**Short end of a ratchet strap, 50 mm, 5 tonne class**

**Who and why**
- Lorry and trailer drivers tie down cargo every day, outdoors and in gloves.
- They need the short, fixed end of a two-part ratchet strap: ratchet buckle, webbing tail and end hook. The long strap is sold separately. Not for lifting.

**Volume and cost**
- 100,000 a year.
- Cheap product: fleets buy by the hundred and compare prices.

**Strength (EN 12195-2)**
- Lashing capacity 25 kN in straight pull, with 2.25 turns of strap on the spool.
- Still works after 31.25 kN; does not break below 50 kN.

**Use**
- 500 N on the handle gives at least 3.5 kN in the strap, with 2.25 turns on.
- Room for at least four turns.
- Hand-tightened strap lets go with at most 200 N on the handle.
- Handle stays shut on the road and opens only on purpose.
- Room for a gloved hand 85 mm wide.

**Size and mass**
- Closed buckle within 250 x 120 x 100 mm.
- 0.4 to 0.6 m from the tail's anchorage on the buckle to the hook's seat.
- At most 2 kg complete.

**Must fit**
- Long strap: polyester, 50 mm wide, 2 mm thick, threaded by hand.
- Lashing rings to EN 12640, up to 18 mm thick.

**Environment**
- Rain, road salt, grit and vibration; no maintenance.
- A rating label that stays with the product.

**Design reasoning**

**What the strap does to the spool**

The strap winds on double, with its free end, so each turn adds 4 mm to the radius. I start with a 26 mm spool. After 2.25 turns the loaded ply lies at 13 + 4 x 2 = 21 mm. At 25 kN that is 525 Nm trying to unwind the spool, and this torque sizes the ratchet. The straight pull sizes the frame, the anchorage and the hook.

The same 21 mm sets the handle. For 3.5 kN from 500 N the hand must be at least 147 mm from the spool axis, before friction. I put the grip 187 mm out, which gives 500 x 187 / 21 = 4.45 kN. A short handle with the hand at 100 mm would give only 2.4 kN.

A thinner spool would gain tension but can't carry the strap. The strap loads 50 mm of its length and the walls support it 55 mm apart, so the bending moment at 25 kN is 12.5 kN x 15 mm = 188 Nm. With a 5 mm slot, a 20 mm spool would see about 970 MPa even if both sides of the slot shared perfectly, and over 1,200 at 31.25 kN. That is past the yield of steel tempered to 38 HRC, about 1,060 MPa. At 26 mm, one side alone sees about 785 MPa and two sharing see half that.

**Two bars make the slot**

One round bar with a milled slot has the same section, but it needs a long milling cut and a separate way to drive the wheels. I use two identical D-section bars with a 5 mm gap. They are cold extruded from boron steel slugs and drilled at the ends. Each ratchet wheel has two D openings with a 4.8 mm bridge between them, so the bars drive the wheels without welds or keys. A 4 mm soft wire through both bars at each end holds the stack together.

From the middle outward the order is strap, wall, wheel, arm, wire. Putting the wheels outside the walls leaves the 52 mm between the walls to the strap.

**Teeth and pawls**

The wheels are 5 mm C45, hardened to about 42 HRC, with 12 teeth. An even number keeps the two wheels in phase even if one goes on half a turn round. The holding pawl enters the teeth by about 5.1 mm. Each tooth carries 525 / 2 / 0.024 = 10.9 kN at 25 kN, on a flat 4.1 x 5 mm: 530 MPa of bearing pressure.

Both pawls are plates that slide radially, one in slots in the frame and one in slots in the handle arms. A swinging pawl would put the tooth load on a pivot pin; here a slot face takes it directly. The prongs of the holding pawl stand 52.6 mm apart and leave room for a roll of 33 mm radius. Four turns reach 29 mm.

The holding pawl's spring is a coil of 0.9 mm wire, squeezed from 20 to 16 mm. At about 1.9 N/mm it presses with 7.6 N. A torsion spring of 1.4 mm wire presses the drive pawl in, with one leg hooked round the handle's cross pin.

**One wall edge controls the handle**

The frame walls are die cut, so shape on their edge costs little, and I let it do the locking. With the handle shut, the drive pawl sits in a notch, and the driver must pull a finger loop to free it. A step ends the working stroke at 130 degrees. With the loop pulled, the pawl rides over the 30 mm rim and drops into a shallow notch at 170 degrees, still 0.9 mm above the teeth.

On the way there, a cam on each arm pushes the holding pawl out. A separate release lever would add parts and need a second hand. The cam rises 7.5 mm in 41 degrees. At 4.45 kN in the strap the teeth press on the pawl with 3.9 kN. With friction of 0.15 on both its faces it takes 1.2 kN to draw, and about 90 N at the grip once the cam's own friction is added.

A lobe on each arm stands 1.2 mm behind the holding pawl when the handle is shut, so vibration can't shake the pawl out of 5 mm deep teeth.

**Frame and handle**

Two loose side plates would need extra spacers and riveting to keep their slots in line. A channel folded from one 3 mm strip holds them in line and gives a seat for the pawl spring. The weakest mean section is beside the 12.5 mm anchor holes: 50 kN over four webs of 8.75 x 3 mm is 476 MPa. C45 tempered to 38 HRC carries that. Progressive dies suit 100,000 a year for the frame, arms and drive pawl. They ask for one thickness and generous inside bend radii, 4.5 mm or more; the frame also needs reliefs at its bend ends.

The arms crank outward, from 69 mm apart at the spool to 98 mm at the grip, which makes room for the glove. The grip is a sawn aluminium extrusion, clamped by a through rivet. Going to 4 mm strip would add about 0.2 kg and a solid steel grip 0.1 kg. Together they would use up the whole mass allowance.

**Tail and hook**

An M12 bolt of class 10.9 anchors the tail. In double shear at 50 kN it sees 221 MPa. Both walls bear on plain shank; no standard length has 58 mm of it and ends at the nut, so the bolt is made to order. A hardened tube on the bolt keeps the walls apart, shares the bending and gives the webbing a 16 mm bar to lie on. At 50 kN that bending is 25 kN x 15 mm = 375 Nm, about 575 MPa with bolt and tube fully plastic. Washer and nylon-insert nut are bought.

One length of polyester webbing folds into a loop at each end and is sewn through three plies, in four rows over more than 100 mm. The label, a coated tape, is caught in that seam.

The hook is a double J bent from one 12.5 mm rod. A single J of the same rod would take the whole pull on one bend. At 50 kN each J has 25 kN at a lever of 15.25 mm, which asks for about 1,170 MPa for the bending alone, with the section fully plastic. An 11 mm rod would need over 1,600. Welds at the tips and under the neck keep the legs together.

All steel pieces are zinc plated, and the hard ones are baked afterwards against hydrogen cracking. There are no bearings or seals: the play lets grit fall out.

**Putting it together**

1. Slide the holding pawl and its spring into the frame.
2. Hook the drive spring to its pawl, set pawl, cross pin and grip between the arms, and rivet.
3. Line up frame, wheels and handle with the drive pawl held back, push the spool bars through, fit the wires and bend their ends over.
4. Fold the webbing through the hook, tuck in the label and sew.
5. Put the tube in the loop, pass the bolt and tighten the nut.

**Check against the brief**

- 25 kN capacity: to be tested. Mean stresses are moderate, but small zones at the frame's bores and slots, and the inside of the hook's bends, should yield at the first full load.
- Works after 31.25 kN: to be tested. The wrap's squeeze may leave a spool bar slightly bowed, which is still to be worked out, and the holding pawl is likely to bend (see 50 kN).
- 50 kN: missed on paper by the holding pawl, otherwise thin; to be tested. I estimate the hook gives way from 52 kN; its hardness range must be fixed to keep that 4%. The seam's stitches are still to be calculated. With 4 mm wheels, one tooth per wheel would shear near 46 kN, 4 kN short, and the bridges would go near 56. At 5 mm the teeth carry 46 x 5 / 4 = 57 kN and the bridges 56 x 5 / 4 = 70 kN. With the handle shut, the drive pawl should take a share before the teeth shear, but only once they have given about 0.8 mm, so I can't count on it. The middle of a 5 mm wheel stands 4.25 mm from the middle of the wall, 0.5 mm more than with a 4 mm one, which bends the holding pawl more; the pull test must cover that too. Each ear takes 21.9 kN x 4.25 mm = 93 Nm, about 1,700 MPa in the pawl's 13.5 x 4 mm middle even fully plastic. The pawl must be made thicker or its middle deeper. The pull test must be done with the handle shut.
- 3.5 kN from 500 N: 4.45 kN before friction; to be tested.
- Four turns: met; the roll reaches 29 mm where there is room for 33 mm.
- Release within 200 N: about 90 N estimated; to be tested.
- Handle stays shut: latched by shape; vibration to be tested.
- Gloved hand: met, 98 mm for 85 mm.
- Closed size: met, about 227 x 108 x 86 mm within 250 x 120 x 100 mm.
- Tail length: met, about 0.46 m in a range of 0.4 to 0.6 m.
- Mass: met, about 1.7 kg of at most 2 kg: buckle 1.30, hook 0.32, the rest webbing. The specification states 1.7 kg; 1.4 kg would be 0.3 too low. The wide 18 mm seat calls for the 12.5 mm rod, which makes the hook heavy.
- Strap: met; the slot stays at least 4.8 mm wide for 2 mm webbing, and the walls leave 52 mm for its 50 mm.
- Rings: to be tested. The 18 mm hook seat leaves no clearance on an 18 mm ring. It must be bent wider, and the rod checked again for the longer lever.
- Label: sewn in at one end; its wear is to be tested. The print, with the rating and "not for lifting", isn't in the model yet.
- Salt and grit: to be tested.
- Cost: not costed; prices at 100,000 a year are needed first.

design.py (build123d, millimetres) builds the pieces and their assembly, and ends with product, the parts list, where each made piece names the folder of its shop programs. Its other words: bodies: what moves as one, the first standing still; joins: how the copies of a body hold; joints: a tree, each at 0 in the pose drawn; after: joints that move first; holds_by: the pair that keeps a setting, or hand, or load; lifted: off the floor for this move; stops: copies that meet at the end of a range; followers: pushed along until they touch; springs: their two ends; order: each copy with the way it comes from, and how far; show: about six seconds of the product at work; slack: loose by nature, but captive; pushed: stays until it is moved on; in_place: wound, tied or threaded where it sits; yearly: how many are made in a year; spec: the ratings, loads, sizes and flows of such a product; turn: leaves its place by turning; aside: pushed off its place meanwhile.

FILE: design.py
"""Ratchet end of a 50 mm, 5 tonne cargo lashing: buckle, sewn tail and double J hook."""
from math import acos, atan, atan2, copysign, cos, degrees, radians, sin, tan

from build123d import *


# The buckle is laid out about the spool's axis: x along it, y toward the bolt; angles rise from +y toward +z.
T, BEND_R = 3, 4.5  # strip of frame, arms and drive pawl, and its inside bend radius
PLAY = 0.3  # each side of a pawl in its slot, and of the spool in its holes
SLOT_R, CORNER_R, EDGE_R = 1, 1.5, 0.6
CAPACITY, HAND_FORCE, TURNS = 25000, 500, 2.25  # lashing capacity and hand force in N, and turns on the spool, to EN 12195-2

# Spool and wheels
SPOOL_D, SPOOL_L, SPOOL_GAP, SPOOL_EDGE_R = 26, 92, 5, 3
BORE_D = SPOOL_D + 2 * PLAY
TEETH = 12  # even, so that the wheels are in phase whichever way round they are keyed on
WHEEL_T, TIP_R, ROOT_R, TOOTH_R = 5, 28, 19.5, 1
KEY_PLAY, BRIDGE = 0.25, 4.8  # round each half in its opening, and the web between the two openings
TOOTH, BACKLASH = 360 / TEETH, 1
PIN_D, PIN_HOLE_D, PIN_X, PIN_L, PIN_END, PIN_BEND = 4, 4.5, 40, 24, 5, 138

# Frame
WALL_IN = 26  # 52 between the walls, for 50 mm webbing
WALL_OUT = WALL_IN + T
AXIS_Z, NOSE_Y, NOSE_R, WALL_TOP = 32, -4.5, 29, 6
RIM_LOW, RIM_HIGH, RIM_NOTCH, NOTCH_W, LOCK_R = 21.5, 30, 28, 4, 27
STROKE, RELEASE = 130, 170  # handle angles: at the stroke stop, and released
FLOOR_FRONT, FLOOR_REAR, FLOOR_HOLE_Y, FLOOR_HOLE_D = 29, 68, 39, 10
KNEE_Z = T + BEND_R - AXIS_Z
RELIEF_W, RELIEF_Z = 4, KNEE_Z + T / 2
BOLT_Y, BOLT_Z, BOLT_HOLE_D, BOSS_R = 95, -9, 12.5, 15  # for an M12 bolt
SLOT_FRONT, SLOT_REAR = 18.5, 56.5  # the holding pawl's slot has round ends, against cracks
TAB_AT, TAB_W, TAB_TOP = 66, 18, 5.5  # spring seat
TAB_PLAY = 0.5  # each side of the pawl's tail, so that its square corners clear the hole's round ones

# Holding pawl and its spring. The working face of each pawl lies on a radius
HOLD_GAP_X = WALL_IN + PLAY  # the prongs stay clear of the wound strap, with all their side play
HOLD_T, HOLD_ANGLE, EAR_X, HOLD_TIP, HOLD_REAR, HOLD_LIFT = 4, -6, 42, 22, 46, 9
HOLD_GAP_Y, SCALLOP_R, SCALLOP_Y = 33, 12, 37
HOLD_BACK, BACK_X, TAIL_W, TAIL_END = 50, 23.5, 6, TAB_AT + 2
DIMPLE_H, DIMPLE_R, DIMPLE_GAP, HOLD_DIMPLE_D, HOLD_DIMPLE_Y = 1.5, 0.5, 0.3, 5, 39
ENTRY = 2.2  # the pawl is this far forward while it slides into the frame
COIL_WIRE, COIL_D, COIL_TURNS, COIL_FREE, COIL_L = 0.9, 10.5, 4, 20, TAB_AT - HOLD_BACK

# Drive pawl and its spring
DRIVE_ANGLE, DRIVE_EAR_X, DRIVE_TIP, DRIVE_REAR, PULL = 22, 41.5, 22.5, 52, 9
DRIVE_GAP_X = HOLD_GAP_X + 0.5  # wider by the handle's side play
DRIVE_GAP_Y, DRIVE_DIMPLE_D, DRIVE_DIMPLE_Y = 35, 4, (30.5, 45)
EYE_Y, EYE_L, EYE_W = 47, 16, 4.4
LOOP_X, WINDOW_X, WINDOW_R, SILL = 32, 25, 6, T + 0.2  # the window starts clear of the bend
LEG_Y, LEG_DIP, LEG_L, LOOP_R, LOOP_BEND, FINGER_L, FINGER_W, FINGER_R = DRIVE_REAR + 2, 17, 39, 9, 65, 11, 7.5, 7
WIRE_D, WIRE_TIP, WIRE_SKEW, WIRE_RAMP, WIRE_R = 1.4, (-14.5, 50.5), 14, 17, 3
WIRE_TURNS, WIRE_COIL_R, WIRE_PITCH, WIRE_PRELOAD = 2.5, 5, -1.5, 25  # left-hand torsion coil under the pawl
WIRE_IN, WIRE_OUT, SADDLE, SADDLE_WRAP = 45, 32, 30, 150  # the long leg hooks round the middle of the cross pin
WIRE_FEEDS = (7.3, 14.2, 1, 8.5, 22.7, 1, 0.1, 2)  # the straights, from the tip

# Handle
ARM_IN, GRIP_L = 34.5, 98
CRANK_Y = (88, 153)
HUB_R, HEAD_R, CAM_R = 21.5, 26, 29
CAM_FROM, CAM_TO = 217, 176  # the release cam rises evenly, from the stroke stop to the open handle
WAIST_Z = (14.5, 35.5)
LOBE_GAP, LOBE_DROP, LOBE_W = 1.2, 4, 8
GRIP_AT, END_R, GRIP_AF = (182, 43), 11, 17
GRIP_BORE = 6.4
CROSS_D, CROSS_Y = 10, 62
CROSS_AT = (CROSS_Y, WALL_TOP + CROSS_D / 2)
RIVET_D, RIVET_HOLE_D, RIVET_HEAD_D, RIVET_HEAD_H, RIVET_EDGE_R = 6, 6.2, 9, 2, 1

# Anchor bolt M12, class 10.9, with the head of ISO 4014; washer ISO 7089; nut ISO 7040
BOLT_D, BOLT_PITCH, HEX_AF, BOLT_HEAD_H, HEX_CHAMFER, NUT_HEX_H, NUT_H = 12, 1.75, 18, 7.5, 1.1, 10.8, 14.4
BOLT_L, PLAIN_L = 80, 2 * WALL_OUT  # the thread is short, so that both walls bear on plain shank
WASHER_D, WASHER_BORE, WASHER_T = 24, 13, 2.5  # it covers the thread's run-out
SPACER_D, SPACER_WALL, SPACER_L = 16, 1.8, 2 * WALL_IN - 0.4  # a hardened tube: it takes the tail's pull and keeps the walls apart

ROD_D, BAR_L, EYE_R, SPLAY, NECK_R = 12.5, 44, 11.5, 40, 20
SEAT_D = 18  # the J seats on the thickest lashing ring of EN 12640
SHANK_L, J_R, J_BEND, TIP_L, TIP_GAP = 10, (SEAT_D + ROD_D) / 2, 150, 24, 0.3
BEAD_D, BEAD_L, BEAD_RISE = 6, SHANK_L, 2.8

# A fold is (straight run before it, skew of its line, turn, radius: + toward the face, - away from it).
WEB_W, WEB_T, LABEL_W, LABEL_T = 50, 2, 42, 0.2
PLY = WEB_T + 0.5
BOLT_LOOP_R, HOOK_LOOP_R = (SPACER_D + WEB_T) / 2 + 0.1, (ROD_D + WEB_T) / 2 + PLAY
THROAT_R, BOLT_THROAT, HOOK_THROAT = 6, 70, 40
WEB_DIP, LOOP_SKEW, HOOK_PITCH = 20, 0.4, 20.6
DRAPE = [(27, 20, 58, 20), (33, -43, 73, -20), (24, -6, 107, -20), (50, -57, 49, -59)]
TO_HOOK, INNER_END, TOP_END = 70, 46, 55
LABEL, LABEL_TUCK = [(13, 16, 120, 15), (14, 32, 37, 13), (40, 0, 0, 1)], 18
WINDING_R = SPOOL_D / 2 + (2 * TURNS - 0.5) * WEB_T  # the long strap winds on double, with its free end
THREAD_D, SEAM_PITCH, SEAM_MARGIN = 1, 11, 10
SEAM_ROWS = [SEAM_PITCH * (k - 1.5) for k in range(4)]


def polar(radius, angle):
    return Vector(radius, 0).rotate(Axis.Z, angle)


def turned(along, across, angle):
    return Vector(along, across).rotate(Axis.Z, angle)


def touch(point, centre, radius, side):
    """Where a line from the point touches a circle; side 1 is counterclockwise of the point."""
    out = Vector(point) - centre
    return Vector(centre) + polar(radius, degrees(atan2(out.Y, out.X) + side * acos(radius / out.length)))


def near(sketch, *points):
    """The corners of a sketch that lie nearest to the points."""
    return [sketch.vertices().sort_by_distance(Vector(p))[0] for p in points]


def wall_outline():
    stop, notch = DRIVE_ANGLE + STROKE, DRIVE_ANGLE + RELEASE
    lock = [turned(y, z, DRIVE_ANGLE) for y, z in ((LOCK_R, PLAY), (RIM_LOW, PLAY), (RIM_LOW, -T - PLAY))]
    shoulder = lock[2] + polar((WALL_TOP - lock[2].Y) / sin(radians(DRIVE_ANGLE)), DRIVE_ANGLE)
    ramp, step, crest = touch(lock[0], (0, 0), RIM_LOW, 1), polar(RIM_LOW, stop), polar(RIM_HIGH, stop)
    rest = [turned(y, z, notch) for y, z in (((RIM_HIGH**2 - NOTCH_W**2) ** 0.5, -NOTCH_W), (RIM_NOTCH, -NOTCH_W), (RIM_NOTCH, 0), (NOSE_R - NOSE_Y, 0))]
    chin = Vector(NOSE_Y + (NOSE_R**2 - RELIEF_Z**2) ** 0.5, RELIEF_Z)
    floor = [(FLOOR_FRONT, RELIEF_Z), (FLOOR_FRONT, KNEE_Z), (FLOOR_REAR, KNEE_Z), (FLOOR_REAR, RELIEF_Z), (FLOOR_REAR + 2 * RELIEF_W, RELIEF_Z)]
    heel = touch(floor[-1], (BOLT_Y, BOLT_Z), BOSS_R, 1)
    with BuildSketch(mode=Mode.PRIVATE) as wall:
        with BuildLine():
            Polyline((BOLT_Y, WALL_TOP), shoulder, *lock[::-1], ramp)  # notch and ramp that lock the handle shut
            RadiusArc(ramp, step, -RIM_LOW)
            Line(step, crest)  # stroke stop
            RadiusArc(crest, rest[0], -RIM_HIGH)
            Polyline(rest)  # release notch
            ThreePointArc(rest[-1], (NOSE_Y, -NOSE_R), chin)
            Polyline(chin, *floor, heel)
            ThreePointArc(heel, (BOLT_Y + BOSS_R, BOLT_Z), (BOLT_Y, WALL_TOP))
        make_face()
        fillet(near(wall, lock[0], crest, *rest), EDGE_R)
        fillet(near(wall, *lock[1:], step, floor[0], floor[3]), CORNER_R)
        fillet(near(wall, shoulder, chin, floor[4]), BEND_R)
        Circle(BORE_D / 2, mode=Mode.SUBTRACT)
        with Locations((BOLT_Y, BOLT_Z)):
            Circle(BOLT_HOLE_D / 2, mode=Mode.SUBTRACT)
        with Locations(Rot(Z=HOLD_ANGLE) * Pos((SLOT_FRONT + SLOT_REAR) / 2, -HOLD_T / 2)):
            SlotOverall(SLOT_REAR - SLOT_FRONT, HOLD_T + 2 * PLAY, mode=Mode.SUBTRACT)
        with Locations(Rot(Z=HOLD_ANGLE) * Pos(HOLD_DIMPLE_Y - ENTRY, 0)):  # lets the pawl's dimples in
            RectangleRounded(HOLD_DIMPLE_D + 2 * PLAY, 2 * (DIMPLE_H + PLAY), SLOT_R, mode=Mode.SUBTRACT)
    return wall.sketch


TAB_BEND = 90 + HOLD_ANGLE
TAB_ROOT = (TAB_AT - BEND_R - KNEE_Z * sin(radians(HOLD_ANGLE))) / cos(radians(HOLD_ANGLE))
TAB_FOOT = turned(TAB_ROOT, KNEE_Z, -HOLD_ANGLE).Y


def floor_outline():
    with BuildSketch(mode=Mode.PRIVATE) as floor:
        with Locations((0, (FLOOR_FRONT + FLOOR_REAR) / 2)):
            Rectangle(2 * (WALL_IN - BEND_R), FLOOR_REAR - FLOOR_FRONT)
        with Locations((0, FLOOR_HOLE_Y)):
            Circle(FLOOR_HOLE_D / 2, mode=Mode.SUBTRACT)
        with Locations((0, TAB_ROOT)):
            Rectangle(TAB_W + RELIEF_W, FLOOR_REAR, align=(Align.CENTER, Align.MIN), mode=Mode.SUBTRACT)
        with Locations((0, FLOOR_REAR)), GridLocations(TAB_W + RELIEF_W, 0, 2, 1):
            SlotOverall(2 * (FLOOR_REAR - TAB_ROOT + RELIEF_W), RELIEF_W, rotation=90, mode=Mode.SUBTRACT)
    return floor.sketch


def tab_outline():
    with BuildSketch(mode=Mode.PRIVATE) as tab:
        with Locations((0, (TAB_FOOT + TAB_TOP) / 2)):
            Rectangle(TAB_W, TAB_TOP - TAB_FOOT)
        fillet(tab.vertices().group_by(Axis.Y)[-1], T)
        with Locations((0, -HOLD_T / 2)):
            RectangleRounded(TAIL_W + 2 * TAB_PLAY, HOLD_T + 2 * TAB_PLAY, SLOT_R, mode=Mode.SUBTRACT)
    return tab.sketch


def make_frame():
    with BuildPart() as frame:
        extrude(Plane.YZ.offset(WALL_IN) * wall_outline(), T, dir=(1, 0, 0))
        with BuildSketch(Plane.XY.offset(KNEE_Z)):
            with Locations((WALL_IN + T / 2, (FLOOR_FRONT + FLOOR_REAR) / 2)):
                Rectangle(T, FLOOR_REAR - FLOOR_FRONT)
        revolve(axis=Axis((WALL_IN - BEND_R, 0, KNEE_Z), (0, 1, 0)), revolution_arc=90)
        mirror(about=Plane.YZ)
        extrude(Pos(Z=-AXIS_Z) * floor_outline(), T, dir=(0, 0, 1))
        with BuildSketch(Plane.XZ.offset(-TAB_ROOT)):
            with Locations((0, T / 2 - AXIS_Z)):
                Rectangle(TAB_W, T)
        revolve(axis=Axis((0, TAB_ROOT, KNEE_Z), (1, 0, 0)), revolution_arc=TAB_BEND)
        extrude(Rot(X=HOLD_ANGLE) * (Plane.XZ.offset(-TAB_AT) * tab_outline()), T, dir=Vector(0, 1, 0).rotate(Axis.X, HOLD_ANGLE))
    return frame.part


def half_section(grow=0):
    with BuildSketch(mode=Mode.PRIVATE) as section:
        Circle(SPOOL_D / 2 + grow)
        split(bisect_by=Plane.XZ.offset(grow - SPOOL_GAP / 2), keep=Keep.BOTTOM)
        fillet(section.vertices(), SPOOL_EDGE_R + grow)
    return section.sketch


def make_spool_half():
    with BuildPart() as half:
        extrude(Plane.YZ * half_section(), SPOOL_L / 2, both=True)
        with GridLocations(2 * PIN_X, 0, 2, 1):
            Hole(PIN_HOLE_D / 2)
    return half.part


def wheel_outline():
    with BuildSketch(mode=Mode.PRIVATE) as wheel:
        with BuildLine():
            for k in range(TEETH):  # a radial working face, and a curved back on which the pawl's heel rests
                Line(polar(ROOT_R, k * TOOTH), polar(TIP_R, k * TOOTH))
                ThreePointArc(polar(ROOT_R, k * TOOTH), turned(HOLD_TIP, -HOLD_T, k * TOOTH - BACKLASH), polar(TIP_R, (k - 1) * TOOTH))
        make_face()
        fillet(wheel.vertices(), TOOTH_R)
        with PolarLocations(0, 2), Locations((0, KEY_PLAY + (BRIDGE - SPOOL_GAP) / 2)):
            add(half_section(KEY_PLAY), mode=Mode.SUBTRACT)
    return wheel.sketch


def make_wheel():
    with BuildPart() as wheel:
        extrude(wheel_outline(), WHEEL_T / 2, both=True)
    return wheel.part


HOLD_DIMPLES = [(side * (WALL_IN - DIMPLE_GAP - HOLD_DIMPLE_D / 2), HOLD_DIMPLE_Y) for side in (-1, 1)]
DRIVE_DIMPLES = [(side * (ARM_IN - DIMPLE_GAP - DRIVE_DIMPLE_D / 2), y) for side in (-1, 1) for y in DRIVE_DIMPLE_Y]


def pawl_plate(outline, thick, dimples, d):
    """A plate under z = 0, with the half-sheared dimples that keep it centred."""
    with BuildPart(mode=Mode.PRIVATE) as plate:
        extrude(outline, thick, dir=(0, 0, -1))
        with Locations(dimples):
            Cylinder(d / 2, DIMPLE_H, align=(Align.CENTER, Align.CENTER, Align.MIN))
            with Locations((0, 0, DIMPLE_H / 2 - thick)):
                Cylinder(d / 2, DIMPLE_H, mode=Mode.SUBTRACT)
        fillet(plate.edges().group_by(Axis.Z)[-1], DIMPLE_R)
    return plate.part


def holding_outline():
    with BuildSketch(mode=Mode.PRIVATE) as pawl:
        Polygon((0, HOLD_GAP_Y), (HOLD_GAP_X, HOLD_GAP_Y), (HOLD_GAP_X, HOLD_TIP), (EAR_X, HOLD_TIP), (EAR_X, HOLD_REAR),
                (BACK_X, HOLD_REAR), (BACK_X, HOLD_BACK), (TAIL_W / 2, HOLD_BACK), (TAIL_W / 2, TAIL_END), (0, TAIL_END), align=None)
        mirror(about=Plane.YZ)
        with Locations((0, SCALLOP_Y - SCALLOP_R)):
            Circle(SCALLOP_R, mode=Mode.SUBTRACT)
        root = near(pawl, (TAIL_W / 2, HOLD_BACK), (-TAIL_W / 2, HOLD_BACK))
        fillet([v for v in pawl.vertices() if v not in root], CORNER_R)
        fillet(near(pawl, (TAIL_W / 2, HOLD_BACK), (-TAIL_W / 2, HOLD_BACK)), EDGE_R)
    return pawl.sketch


def make_holding_pawl():
    return pawl_plate(holding_outline(), HOLD_T, HOLD_DIMPLES, HOLD_DIMPLE_D)


def make_holding_spring():
    with BuildPart() as spring:
        with BuildSketch():
            Circle(COIL_D / 2)
            Circle(COIL_D / 2 - COIL_WIRE, mode=Mode.SUBTRACT)
        extrude(amount=COIL_L)
    return spring.part


def drive_outline():
    with BuildSketch(mode=Mode.PRIVATE) as pawl:
        corners = [(DRIVE_GAP_X, DRIVE_GAP_Y), (DRIVE_GAP_X, DRIVE_TIP), (DRIVE_EAR_X, DRIVE_TIP), (DRIVE_EAR_X, DRIVE_REAR), (LOOP_X, DRIVE_REAR)]
        Polygon((0, DRIVE_GAP_Y), *corners, (LOOP_X, LEG_Y), (0, LEG_Y), align=None)
        fillet(near(pawl, corners[0]), T)
        fillet(near(pawl, *corners[1:]), CORNER_R)
        mirror(about=Plane.YZ)
        with Locations((0, EYE_Y)):
            SlotOverall(EYE_L, EYE_W, mode=Mode.SUBTRACT)
    return pawl.sketch


def legs_outline():
    with BuildSketch(mode=Mode.PRIVATE) as legs:
        Rectangle(2 * LOOP_X, LEG_L, align=(Align.CENTER, Align.MIN))
        with Locations((0, SILL + LEG_L)):
            RectangleRounded(2 * WINDOW_X, 2 * LEG_L, WINDOW_R, mode=Mode.SUBTRACT)
    return legs.sketch


def finger_outline():
    with BuildSketch(mode=Mode.PRIVATE) as bar:
        Rectangle(2 * LOOP_X, FINGER_L, align=(Align.CENTER, Align.MIN))
        fillet(bar.vertices().group_by(Axis.Y)[-1], FINGER_R)
        RectangleRounded(2 * WINDOW_X, 2 * (FINGER_L - FINGER_W), T, mode=Mode.SUBTRACT)
    return bar.sketch


def make_drive_pawl():
    dip = Pos(0, LEG_Y, -T - BEND_R)
    legs = dip * Rot(X=-LEG_DIP) * Pos(Z=T + BEND_R)
    rise = legs * Pos(0, LEG_L, LOOP_R)
    finger = rise * Rot(X=LOOP_BEND) * Pos(Z=-LOOP_R)
    with BuildPart() as pawl:
        add(pawl_plate(drive_outline(), T, DRIVE_DIMPLES, DRIVE_DIMPLE_D))
        revolve(pawl.faces().sort_by(Axis.Y)[-1], Axis(dip.position, (-1, 0, 0)), LEG_DIP)
        extrude(legs * legs_outline(), T, dir=-Plane(legs).z_dir)
        revolve(pawl.faces().group_by(Axis.Y)[-1], Axis(rise.position, (1, 0, 0)), LOOP_BEND)
        extrude(finger * finger_outline(), T, dir=-Plane(finger).z_dir)
    return pawl.part


def arm_outline(stretch=0):
    """The arm from the side; stretch is the length that its crank takes up."""
    grip, nose = Vector(GRIP_AT) + (stretch, 0), polar(CAM_R - HEAD_R, CAM_TO)
    waist, back = ((CRANK_Y[0], z) for z in WAIST_Z)
    toe, top, crown = touch(waist, grip, END_R, 1), touch(back, grip, END_R, -1), touch(back, nose, HEAD_R, 1)
    cam, hub, behind = polar(CAM_R, CAM_TO), polar(HUB_R, CAM_FROM), HOLD_REAR + LOBE_GAP
    lobe = [turned(y, z, HOLD_ANGLE) for y, z in (((HUB_R**2 - LOBE_GAP**2) ** 0.5, LOBE_GAP), (behind, LOBE_GAP), (behind, -LOBE_DROP), (behind + LOBE_W, -LOBE_DROP))]
    with BuildSketch(mode=Mode.PRIVATE) as arm:
        with BuildLine():
            Polyline(top, back, crown)
            RadiusArc(crown, cam, -HEAD_R)
            ThreePointArc(cam, polar((CAM_R + HUB_R) / 2, (CAM_TO + CAM_FROM) / 2), hub)  # cam that lifts the holding pawl
            RadiusArc(hub, lobe[0], -HUB_R)
            Polyline(*lobe, waist, toe)  # lobe that locks the holding pawl in
            ThreePointArc(toe, grip + (END_R, 0), top)
        make_face()
        fillet(near(arm, *lobe[:2]), SLOT_R)
        fillet(near(arm, lobe[2]), CORNER_R)
        fillet(near(arm, cam, hub, lobe[3], waist), BEND_R)
        Circle(BORE_D / 2, mode=Mode.SUBTRACT)
        with Locations(Rot(Z=DRIVE_ANGLE) * Pos((DRIVE_TIP + DRIVE_REAR + PULL) / 2, -T / 2)):
            RectangleRounded(DRIVE_REAR + PULL - DRIVE_TIP + 2 * PLAY, T + 2 * PLAY, SLOT_R, mode=Mode.SUBTRACT)
        with Locations(grip, CROSS_AT):
            Circle(RIVET_HOLE_D / 2, mode=Mode.SUBTRACT)
    return arm.sketch


def make_right_arm():
    inner, outer = ARM_IN + T / 2, (GRIP_L + T) / 2
    with BuildPart() as arm:
        extrude(Plane.YZ * arm_outline(), GRIP_L, dir=(1, 0, 0))
        with BuildSketch():
            with BuildLine():
                FilletPolyline((inner, -2 * CAM_R), (inner, CRANK_Y[0]), (outer, CRANK_Y[1]), (outer, GRIP_AT[0] + 2 * END_R), radius=BEND_R + T / 2)
            trace(line_width=T)
        extrude(amount=GRIP_L, both=True, mode=Mode.INTERSECT)
    return arm.part


def make_left_arm():
    return make_right_arm().mirror(Plane.YZ)


def grip_section():
    with BuildSketch(mode=Mode.PRIVATE) as section:
        RegularPolygon(GRIP_AF / 2, 8, major_radius=False)
        fillet(section.vertices(), 1)
        Circle(GRIP_BORE / 2, mode=Mode.SUBTRACT)
    return section.sketch


def make_grip():
    with BuildPart() as grip:
        extrude(grip_section(), GRIP_L / 2, both=True)
    return grip.part


def riveted_pin(span, body_d):
    """A pin along z, headed over both arms; span is the width between them."""
    with BuildPart() as pin:
        Cylinder(RIVET_HEAD_D / 2, span + 2 * (T + RIVET_HEAD_H))
        fillet(pin.edges().filter_by(GeomType.CIRCLE), RIVET_EDGE_R)
        Box(2 * RIVET_HEAD_D, 2 * RIVET_HEAD_D, span + 2 * T, mode=Mode.SUBTRACT)
        Cylinder(RIVET_D / 2, span + 2 * T)
        Cylinder(body_d / 2, span)
    return pin.part


def make_cross_pin():
    return riveted_pin(2 * ARM_IN, CROSS_D)


def make_grip_rivet():
    return riveted_pin(GRIP_L, RIVET_D)


def bent_wire(d, at, steps):
    """Wire that starts along the x of at and bends toward its y. A step is (feed, turn, bend, radius, pitch)."""
    with BuildPart() as wire:
        with BuildSketch(at * Plane.YZ.location):
            Circle(d / 2)
        path = []
        for feed, turn, bend, radius, pitch in steps:
            path.append(Edge.make_line(at.position, (at := at * Pos(feed, 0) * Rot(X=turn)).position))
            axis = at * Pos(0, radius) * Rot(Z=-90)
            if bend:
                path.append(axis * (Edge.make_helix(pitch, pitch * bend / 360, radius) if pitch else Edge.make_circle(radius, start_angle=0, end_angle=bend)))
                at = axis * Rot(Z=bend + 90) * Pos(0, -radius, pitch * bend / 360)
        sweep(path=Wire(path))
    return wire.part

RETAINER = [(PIN_END, 0, PIN_BEND, PIN_D, 0), (PIN_L, 180, PIN_BEND, PIN_D, 0), (PIN_END, 0, 0, 0, 0)]
RETAINER_START = Rot(Y=90) * Pos(-PIN_L / 2, PIN_D) * Rot(Z=-PIN_BEND) * Pos(-PIN_END, -PIN_D)

SPRING = [(WIRE_FEEDS[0], 0, WIRE_RAMP, WIRE_R, 0), (WIRE_FEEDS[1], 180, WIRE_RAMP, WIRE_R, 0), (WIRE_FEEDS[2], 90, WIRE_IN - WIRE_SKEW, WIRE_R, 0),
          (WIRE_FEEDS[3], 180, WIRE_TURNS * 360 + WIRE_IN - WIRE_OUT, WIRE_COIL_R, WIRE_PITCH), (WIRE_FEEDS[4], 0, WIRE_OUT, WIRE_R, 0),
          (WIRE_FEEDS[5], SADDLE - 90, 90, WIRE_R, 0), (WIRE_FEEDS[6], -90, SADDLE_WRAP, (CROSS_D + WIRE_D) / 2, 0), (WIRE_FEEDS[7], 0, 0, 0, 0)]
SPRING_START = Pos(*WIRE_TIP, WIRE_D / 2) * Rot(Z=-WIRE_SKEW) * Rot(X=-90)
NECK_X = (ROD_D + TIP_GAP) / 2
SIDE_L = (BAR_L / 2 + EYE_R * cos(radians(SPLAY)) - NECK_X - NECK_R * (1 - cos(radians(SPLAY)))) / sin(radians(SPLAY))
J_Y = EYE_R + (EYE_R + NECK_R) * sin(radians(SPLAY)) + SIDE_L * cos(radians(SPLAY)) + SHANK_L
HOOK = [(TIP_L, 0, J_BEND, J_R, 0), (SHANK_L, 90, SPLAY, NECK_R, 0), (SIDE_L, 180, 90 + SPLAY, EYE_R, 0), (BAR_L, 0, 90 + SPLAY, EYE_R, 0),
        (SIDE_L, 180, SPLAY, NECK_R, 0), (SHANK_L, -90, J_BEND, J_R, 0), (TIP_L, 0, 0, 0, 0)]
HOOK_START = Pos(NECK_X, -J_Y, J_R) * Plane.YZ.location * Rot(Z=-J_BEND) * Pos(-TIP_L, -J_R)

BEADS = [Pos(-NECK_X, 0) * HOOK_START * Pos(TIP_L / 2, 0) * Rot(X=90), Pos(0, SHANK_L / 2 - J_Y) * Rot(Y=180) * Rot(Z=90)]  # on the tips; under the neck


def make_retainer():
    return bent_wire(PIN_D, RETAINER_START, RETAINER)


def make_drive_spring():
    return bent_wire(WIRE_D, SPRING_START, SPRING)


def make_hook():
    return bent_wire(ROD_D, HOOK_START, HOOK)


def make_bead():
    """The weld metal in the groove between two rods that lie along x."""
    with BuildPart() as bead:
        with Locations((0, 0, BEAD_RISE)):
            Cylinder(BEAD_D / 2, BEAD_L, rotation=(0, 90, 0))
        fillet(bead.edges().filter_by(GeomType.CIRCLE), 2)
        with GridLocations(0, 2 * NECK_X, 1, 2):
            Cylinder(ROD_D / 2, 2 * BEAD_L, rotation=(0, 90, 0), mode=Mode.SUBTRACT)
    return bead.part


def hexagon(height):
    with BuildPart(mode=Mode.PRIVATE) as head:
        Cylinder(HEX_AF / 3**0.5, height, align=(Align.CENTER, Align.CENTER, Align.MIN))
        chamfer(head.edges().filter_by(GeomType.CIRCLE), HEX_CHAMFER)
        with BuildSketch():
            RegularPolygon(HEX_AF / 2, 6, major_radius=False)
        extrude(amount=height, mode=Mode.INTERSECT)
    return head.part


def make_bolt():
    with BuildPart() as bolt:
        Cylinder(BOLT_D / 2, BOLT_L, align=(Align.CENTER, Align.CENTER, Align.MAX))
        chamfer(bolt.edges().sort_by(Axis.Z)[0], 0.6)
        add(hexagon(BOLT_HEAD_H))
    return bolt.part


def make_washer():
    with BuildPart() as washer:
        Cylinder(WASHER_D / 2, WASHER_T, align=(Align.CENTER, Align.CENTER, Align.MIN))
        Hole(WASHER_BORE / 2)
    return washer.part


def make_nut():
    with BuildPart() as nut:
        Cylinder(HEX_AF / 2 - 0.5, NUT_H, align=(Align.CENTER, Align.CENTER, Align.MIN))
        chamfer(nut.edges().sort_by(Axis.Z)[-1], 1.2)
        add(hexagon(NUT_HEX_H))
        Hole(BOLT_D / 2)
    return nut.part


def make_spacer():
    with BuildPart() as spacer:
        Cylinder(SPACER_D / 2, SPACER_L)
        Hole(SPACER_D / 2 - SPACER_WALL)
    return spacer.part


def curl(skew, turn, radius):
    """The move of a band that runs along x, face toward z, round a roller that lies askew to it."""
    creep = abs(radius) * radians(turn) * tan(radians(skew))
    return Rot(Z=-skew) * Pos(0, creep, radius) * Rot(Y=-copysign(turn, radius)) * Pos(Z=-radius) * Rot(Z=skew)


def after(at, folds):
    for run, *fold in folds:
        at = at * Pos(run, 0) * curl(*fold)
    return at


def beside(at, numbers):
    """The folds of a ply that starts at at and lies against those folds of DRAPE."""
    folds = []
    for k in numbers:
        run, skew, turn, radius = DRAPE[k]
        roller = Plane(after(at, folds).inverse() * after(ON_BOLT, DRAPE[:k]) * Pos(run, 0, radius) * Rot(Z=-skew))
        lean = roller.y_dir.X / roller.y_dir.Y
        folds.append((roller.origin.X - roller.origin.Y * lean, degrees(atan(lean)), turn, roller.origin.Z))
    return folds


def loop(run, skew, radius, close, gap):
    """The two folds that take the webbing round a bar and back, to lie gap from itself."""
    slope = (radius * (1 + cos(radians(close))) - THROAT_R * (1 - cos(radians(close))) - gap) / sin(radians(close))
    return [(run, skew, 180 + close, -radius), (slope, skew, close, THROAT_R)]


def band(at, folds, width, thick):
    def section(at, skew):
        return at * Rot(Z=-skew) * Face.make_rect(width / cos(radians(skew)), thick, Plane.YZ)

    with BuildPart(mode=Mode.PRIVATE) as ply:
        cuts = [section(at, 0)]
        for run, skew, turn, radius in folds:
            at, steps, last = at * Pos(run, 0), 3 + turn // 12, cuts[-1]
            cuts = [section(at * curl(skew, turn * k / steps, radius), skew) for k in range(steps + 1)]
            if run:
                loft([last, cuts[0]])
            if turn:
                loft(cuts)
            at *= curl(skew, turn, radius)
    return ply.part


# One length of webbing: the outer ply runs from the bolt round the hook and back as the top ply; the inner ply lies between the two.
ON_BOLT = Rot(Z=90) * Rot(Y=WEB_DIP) * Pos(Z=BOLT_LOOP_R)
OUTER = DRAPE + loop(TO_HOOK, LOOP_SKEW, HOOK_LOOP_R, HOOK_THROAT, 2 * PLY)
OUTER += beside(after(ON_BOLT, OUTER), [3]) + [(TOP_END, 0, 0, 1)]
INNER = loop(0, LOOP_SKEW, BOLT_LOOP_R, BOLT_THROAT, PLY)
INNER += beside(after(ON_BOLT * Rot(Z=180), INNER), range(4)) + [(INNER_END, 0, 0, 1)]
LABEL_START = after(ON_BOLT, OUTER) * Pos(-LABEL_TUCK, 0, -PLY / 2)
ON_HOOK = after(ON_BOLT, DRAPE) * Pos(TO_HOOK, 0, -HOOK_LOOP_R) * Rot(X=180) * Rot(Z=90 + LOOP_SKEW) * Rot(X=HOOK_PITCH)


def make_webbing():
    with BuildPart() as tail:
        add(band(ON_BOLT, OUTER, WEB_W, WEB_T))
        add(band(ON_BOLT * Rot(Z=180), INNER, WEB_W, WEB_T))
    return tail.part


def make_label():
    return band(LABEL_START, LABEL, LABEL_W, LABEL_T)


def make_seam():
    """Rows of lockstitch through all three plies, sewn to and fro; what lies on the top ply is drawn."""
    with BuildPart() as seam:
        with BuildLine() as path:
            for row, across in enumerate(SEAM_ROWS):
                start = after(ON_BOLT, OUTER[:-2]) * Pos(SEAM_MARGIN, across, (WEB_T + THREAD_D) / 2)
                (run, skew, turn, radius), = beside(start, [3])
                bend = [after(start, [(run, skew, turn * k / 6, radius)]) for k in range(7)]
                end = bend[-1] * Pos((bend[-1].inverse() * after(ON_BOLT, OUTER)).position.X - SEAM_MARGIN - SEAM_PITCH / 2, 0)
                Line(start.position, bend[0].position)
                Spline([place.position for place in bend], tangents=[Plane(bend[0]).x_dir, Plane(end).x_dir])
                Line(bend[-1].position, end.position)
                if row:
                    TangentArc(*((end.position, last[1]) if row % 2 else (start.position, last[0])), tangent=Plane(end).x_dir if row % 2 else -Plane(start).x_dir)
                last = start.position, end.position
        with BuildSketch(Plane(start.position, z_dir=Plane(start).x_dir)):
            Circle(THREAD_D / 2)
        sweep(path=path.wire())
    return seam.part


AXIS = Pos(Z=AXIS_Z)
PICK_UP = HOLD_ANGLE + TOOTH + BACKLASH - DRIVE_ANGLE  # from the shut handle's pawl to the next tooth
SPOOL = AXIS * Rot(X=DRIVE_ANGLE + PICK_UP)
HOLD, DRIVE = AXIS * Rot(X=HOLD_ANGLE), AXIS * Rot(X=DRIVE_ANGLE)
BOLT = AXIS * Pos(0, BOLT_Y, BOLT_Z)
ALONG_X = Plane.YZ.location

if __name__ == "__main__":
    half, wheel, retainer = make_spool_half(), make_wheel(), make_retainer()
    assembly = Compound(children=[
        AXIS * make_frame(),  # Frame-1
        *[SPOOL * Rot(X=a) * half for a in (0, 180)],  # Spool half
        *[SPOOL * Pos(side * (WALL_OUT + ARM_IN) / 2, 0) * ALONG_X * wheel for side in (-1, 1)],  # Ratchet wheel
        *[SPOOL * Pos(side * PIN_X, 0) * retainer for side in (-1, 1)],  # Retainer
        HOLD * make_holding_pawl(),  # Holding pawl-1
        HOLD * Pos(0, HOLD_BACK, -HOLD_T / 2) * Rot(X=-90) * make_holding_spring(),  # Holding spring-1
        AXIS * make_left_arm(),  # Left arm-1
        AXIS * make_right_arm(),  # Right arm-1
        DRIVE * make_drive_pawl(),  # Drive pawl-1
        DRIVE * make_drive_spring(),  # Drive spring-1
        AXIS * Pos(0, *CROSS_AT) * ALONG_X * make_cross_pin(),  # Cross pin-1
        AXIS * Pos(0, *GRIP_AT) * ALONG_X * make_grip(),  # Grip-1
        AXIS * Pos(0, *GRIP_AT) * ALONG_X * make_grip_rivet(),  # Grip rivet-1
        BOLT * Pos(WALL_OUT, 0) * ALONG_X * make_bolt(),  # Anchor bolt-1
        BOLT * Pos(-WALL_OUT, 0) * Rot(Z=180) * ALONG_X * make_washer(),  # Washer-1
        BOLT * Pos(-WALL_OUT - WASHER_T, 0) * Rot(Z=180) * ALONG_X * make_nut(),  # Lock nut-1
        BOLT * ALONG_X * make_spacer(),  # Spacer-1
        BOLT * make_webbing(),  # Webbing-1
        BOLT * make_label(),  # Label-1
        BOLT * make_seam(),  # Seam thread-1
        BOLT * ON_HOOK * make_hook(),  # Hook-1
        *[BOLT * ON_HOOK * place * make_bead() for place in BEADS],  # Weld bead
    ])

YELLOW_ZINC = "#c8b45a zinc steel"


def made(folder, material, finish=YELLOW_ZINC, **more):
    return {"folder": folder, "material": material, "finish": finish, **more}


def way(place):
    return list(Plane(place).y_dir)


def spot(place, *point):
    return list((place * Pos(*point)).position)


def move(seconds, **joints):
    return {"move": joints, "seconds": seconds, "steady": True}


def click(tooth):
    """On the return stroke the drive pawl rides up a tooth's back and drops behind it."""
    return [move(0.2, handle=(tooth - 0.55) * TOOTH, release=TIP_R - DRIVE_TIP), move(0.16, handle=(tooth - 1) * TOOTH), move(0.06, release=0)]


product = {
    "name": "Ratchet end of a 50 mm, 5 tonne cargo lashing",
    "yearly": 100000,
    "pieces": {
        "Frame": made("frame", "steel C45"),
        "Spool half": made("spool_half", "bolt steel 23MnB4"),
        "Ratchet wheel": made("ratchet_wheel", "steel C45"),
        "Retainer": made("retainer", "cold-heading steel C10C", set=True),
        "Holding pawl": made("holding_pawl", "steel C45"),
        "Holding spring": made("holding_spring", "spring steel", "zinc steel"),
        "Left arm": made("left_arm", "steel C45"),
        "Right arm": made("right_arm", "steel C45"),
        "Drive pawl": made("drive_pawl", "steel C45"),
        "Drive spring": made("drive_spring", "spring steel", "zinc steel", flexible=True),
        "Cross pin": made("cross_pin", "cold-heading steel C10C", set=True),
        "Grip": made("grip", "aluminium 6063-T6", "aluminium"),
        "Grip rivet": made("grip_rivet", "cold-heading steel C10C", set=True),
        "Anchor bolt": made("anchor_bolt", "bolt steel 23MnB4", threads=[{"male": True, "d": BOLT_D, "pitch": BOLT_PITCH, "from": [0, 0, -BOLT_L], "to": [0, 0, -PLAIN_L - BOLT_PITCH]}]),
        "Washer": {"bought": "ISO7089 M12", "finish": YELLOW_ZINC},
        "Lock nut": {"bought": "nylon-insert lock nut ISO 7040 M12, class 10", "material": "steel", "finish": YELLOW_ZINC, "grams": 17,
                     "threads": [{"male": False, "d": BOLT_D, "pitch": BOLT_PITCH, "from": [0, 0, 0], "to": [0, 0, NUT_H]}]},
        "Spacer": made("spacer", "alloy steel 42CrMo4"),
        "Webbing": made("webbing", "fabric", "#1478d8 fabric"),  # woven polyester lashing webbing, cut with a hot knife
        "Label": made("label", "fabric", "#b4c8ee fabric"),  # coated polyester tape
        "Seam thread": {"bought": "bonded polyester sewing thread, 1 mm", "material": "fabric", "finish": "white fabric", "grams": 2},
        "Hook": made("hook", "bolt steel 23MnB4"),
        "Weld bead": {"bought": "MAG filler wire ISO 16834 G 69, as laid", "material": "bolt steel 23MnB4", "finish": YELLOW_ZINC, "grams": 1},
    },
    "bodies": {
        "frame": ["Frame-1"],
        "spool": ["Spool half-1", "Spool half-2", "Ratchet wheel-1", "Ratchet wheel-2", "Retainer-1", "Retainer-2"],
        "handle": ["Left arm-1", "Right arm-1", "Cross pin-1", "Grip-1", "Grip rivet-1"],
        "drive pawl": ["Drive pawl-1", "Drive spring-1"],  # only the spring's short leg moves with the pawl; the long one stays on the cross pin
        "holding pawl": ["Holding pawl-1"],
        "hook": ["Hook-1", "Weld bead-1", "Weld bead-2"],
    },
    "joins": [
        *[[pin, arm, "stake"] for pin in ("Cross pin-1", "Grip rivet-1") for arm in ("Left arm-1", "Right arm-1")],
        ["Grip rivet-1", "Grip-1", "stake"],  # the rivet is headed over the arms, which squeeze the grip between them
        *[[pin, "Spool half-1", "stake"] for pin in ("Retainer-1", "Retainer-2")],  # each end is clenched down onto its half; no strap load goes through the wire
        ["Weld bead-1", "Hook-1", "weld"], ["Weld bead-2", "Hook-1", "weld"],
        ["Label-1", "Webbing-1", "sew"], ["Seam thread-1", "Webbing-1", "sew"],
    ],
    "joints": [
        {"name": "handle", "type": "hinge", "on": "frame", "moves": "handle", "at": [0, 0, AXIS_Z], "axis": [1, 0, 0], "range": [0, RELEASE], "after": {"release": PULL}, "holds_by": ["Drive pawl-1", "Frame-1"], "lifted": True},
        {"name": "spool", "type": "hinge", "on": "frame", "moves": "spool", "at": [0, 0, AXIS_Z], "axis": [1, 0, 0]},
        {"name": "release", "type": "slide", "on": "handle", "moves": "drive pawl", "at": spot(DRIVE, 0, EYE_Y, -T / 2), "axis": way(DRIVE), "range": [0, PULL]},
        {"name": "holding pawl", "type": "slide", "on": "frame", "moves": "holding pawl", "at": spot(HOLD, 0, HOLD_GAP_Y, -HOLD_T / 2), "axis": way(HOLD), "range": [0, HOLD_LIFT]},
        {"name": "hook", "type": "ball", "on": "frame", "moves": "hook", "at": spot(BOLT * ON_HOOK, 0, 0), "axis": list(Plane(BOLT * ON_HOOK).x_dir), "slack": True, "lifted": True,
         "range": {"tilt": [-3, 3], "lean": [-3, 3], "turn": [-150, 120]}},
    ],
    "stops": [
        {"joint": "handle", "at": 0, "between": ["Cross pin-1", "Frame-1"]},
        {"joint": "handle", "at": RELEASE, "between": ["Drive pawl-1", "Frame-1"]},
        {"joint": "release", "at": 0, "between": ["Drive pawl-1", "Right arm-1"]},
        {"joint": "release", "at": PULL, "between": ["Drive pawl-1", "Right arm-1"]},
    ],
    "followers": [{"joint": "holding pawl", "between": ["Holding pawl-1", "Ratchet wheel-2", "Right arm-1"], "toward": -1},
                  {"joint": "spool", "between": ["Ratchet wheel-2", "Drive pawl-1"], "pushed": True}],
    "springs": [
        {"copy": "Holding spring-1", "from": ["holding pawl", spot(HOLD, 0, HOLD_BACK, -HOLD_T / 2)], "to": ["frame", spot(HOLD, 0, TAB_AT, -HOLD_T / 2)]},
        {"copy": "Drive spring-1", "from": ["drive pawl", spot(DRIVE, *WIRE_TIP, WIRE_D / 2)], "to": ["handle", spot(AXIS * Pos(0, *CROSS_AT) * Rot(X=DRIVE_ANGLE), 0, -(CROSS_D + WIRE_D) / 2, 0)]},
    ],
    "order": [
        {"put": ["Drive pawl-1"]},
        {"put": ["Drive spring-1"], "turn": {"at": spot(DRIVE, 0, EYE_Y, -T / 2), "axis": way(DRIVE), "angle": 60}, "from": spot(Rot(X=DRIVE_ANGLE), 0.3, -0.25, -1), "travel": 30},
        {"put": ["Right arm-1"], "from": [1, 0, 0], "travel": 40},
        {"put": ["Cross pin-1"], "from": [-1, 0, 0], "travel": 100},
        {"put": ["Left arm-1"], "from": [-1, 0, 0], "travel": 40},
        {"put": ["Grip-1"], "from": [0, 1, 0], "travel": 40},
        {"put": ["Grip rivet-1"], "from": [1, 0, 0], "travel": 120},
        {"group": "frame", "steps": [
            {"put": ["Frame-1"]},
            {"put": ["Holding pawl-1"], "path": [spot(Rot(X=HOLD_ANGLE), *move, 0) for move in ((0, -ENTRY), (18, 0), (0, -11), (20, 0), (0, 11), (46, 0))]},
            # The spring goes on the tail while the pawl is still off centre, and is squeezed past the tab with it
            {"put": ["Holding spring-1"], "path": [spot(Rot(X=HOLD_ANGLE), *move) for move in ((18, 0, 0), (0, 22, 0), (0, 0, 40))]},
        ]},
        # The drive pawl is held back against its spring, which bends
        {"put": ["@frame"], "from": spot(Rot(X=HOLD_ANGLE), 0, 0, -1), "travel": 70, "aside": {"Drive pawl-1": spot(Rot(X=DRIVE_ANGLE), 0, PULL, 0)}},
        {"put": ["Ratchet wheel-1", "Ratchet wheel-2"], "from": spot(Rot(X=HOLD_ANGLE), 0, -1, 0), "travel": 60},
        {"put": ["Spool half-1", "Spool half-2"], "from": [1, 0, 0], "travel": 100},
        {"put": ["Retainer-1", "Retainer-2"], "from": list(Plane(SPOOL).z_dir), "travel": 60},
        {"group": "tail", "steps": [{"put": ["Hook-1"]},
                                    *[{"put": [f"Weld bead-{k}"], "from": list(Plane(BOLT * ON_HOOK * place).z_dir), "travel": 20} for k, place in enumerate(BEADS, 1)],  # laid molten, before hardening
                                    *[{"put": [soft], "in_place": "threaded"} for soft in ("Webbing-1", "Label-1", "Seam thread-1")],  # the label is tucked in and the seam sewn
                                    {"put": ["Spacer-1"], "from": [1, 0, 0], "travel": 60}]},
        {"put": ["@tail"], "from": [0, 1, 0], "travel": 150},
        {"put": ["Anchor bolt-1"], "from": [1, 0, 0], "travel": 90},
        {"put": ["Washer-1"], "from": [-1, 0, 0], "travel": 30},
        {"put": ["Lock nut-1"], "from": [-1, 0, 0], "travel": 30},
    ],
    "spec": {
        "grams": 1700,
        "loads": [{"joint": "handle", "newtons": HAND_FORCE}, {"joint": "spool", "newton_metres": CAPACITY * WINDING_R / 1000},
                  *[{"on": half, "newtons": CAPACITY / 2, "way": [0, -1, 0]} for half in ("Spool half-1", "Spool half-2")],
                  {"on": "Spacer-1", "newtons": CAPACITY, "way": [0, 1, 0]},
                  {"on": "Hook-1", "newtons": CAPACITY, "way": way(BOLT * ON_HOOK * Rot(Z=180)), "at": spot(BOLT * ON_HOOK, 0, -J_Y - J_R, J_R)}],
    },
    "show": [
        move(0.3, release=PULL), move(0.6, handle=2 * TOOTH), move(0.15, release=0),  # unlock and open
        move(0.8, handle=4 * TOOTH + PICK_UP), *click(4), *click(3), move(0.8, handle=4 * TOOTH + PICK_UP),  # two strokes
        move(0.3, release=PULL), move(0.5, handle=RELEASE), move(0.5, release=RIM_NOTCH + EDGE_R - DRIVE_TIP),  # release
        move(0.2, release=PULL), move(1, handle=0), move(0.2, release=0),  # fold shut
    ],
}
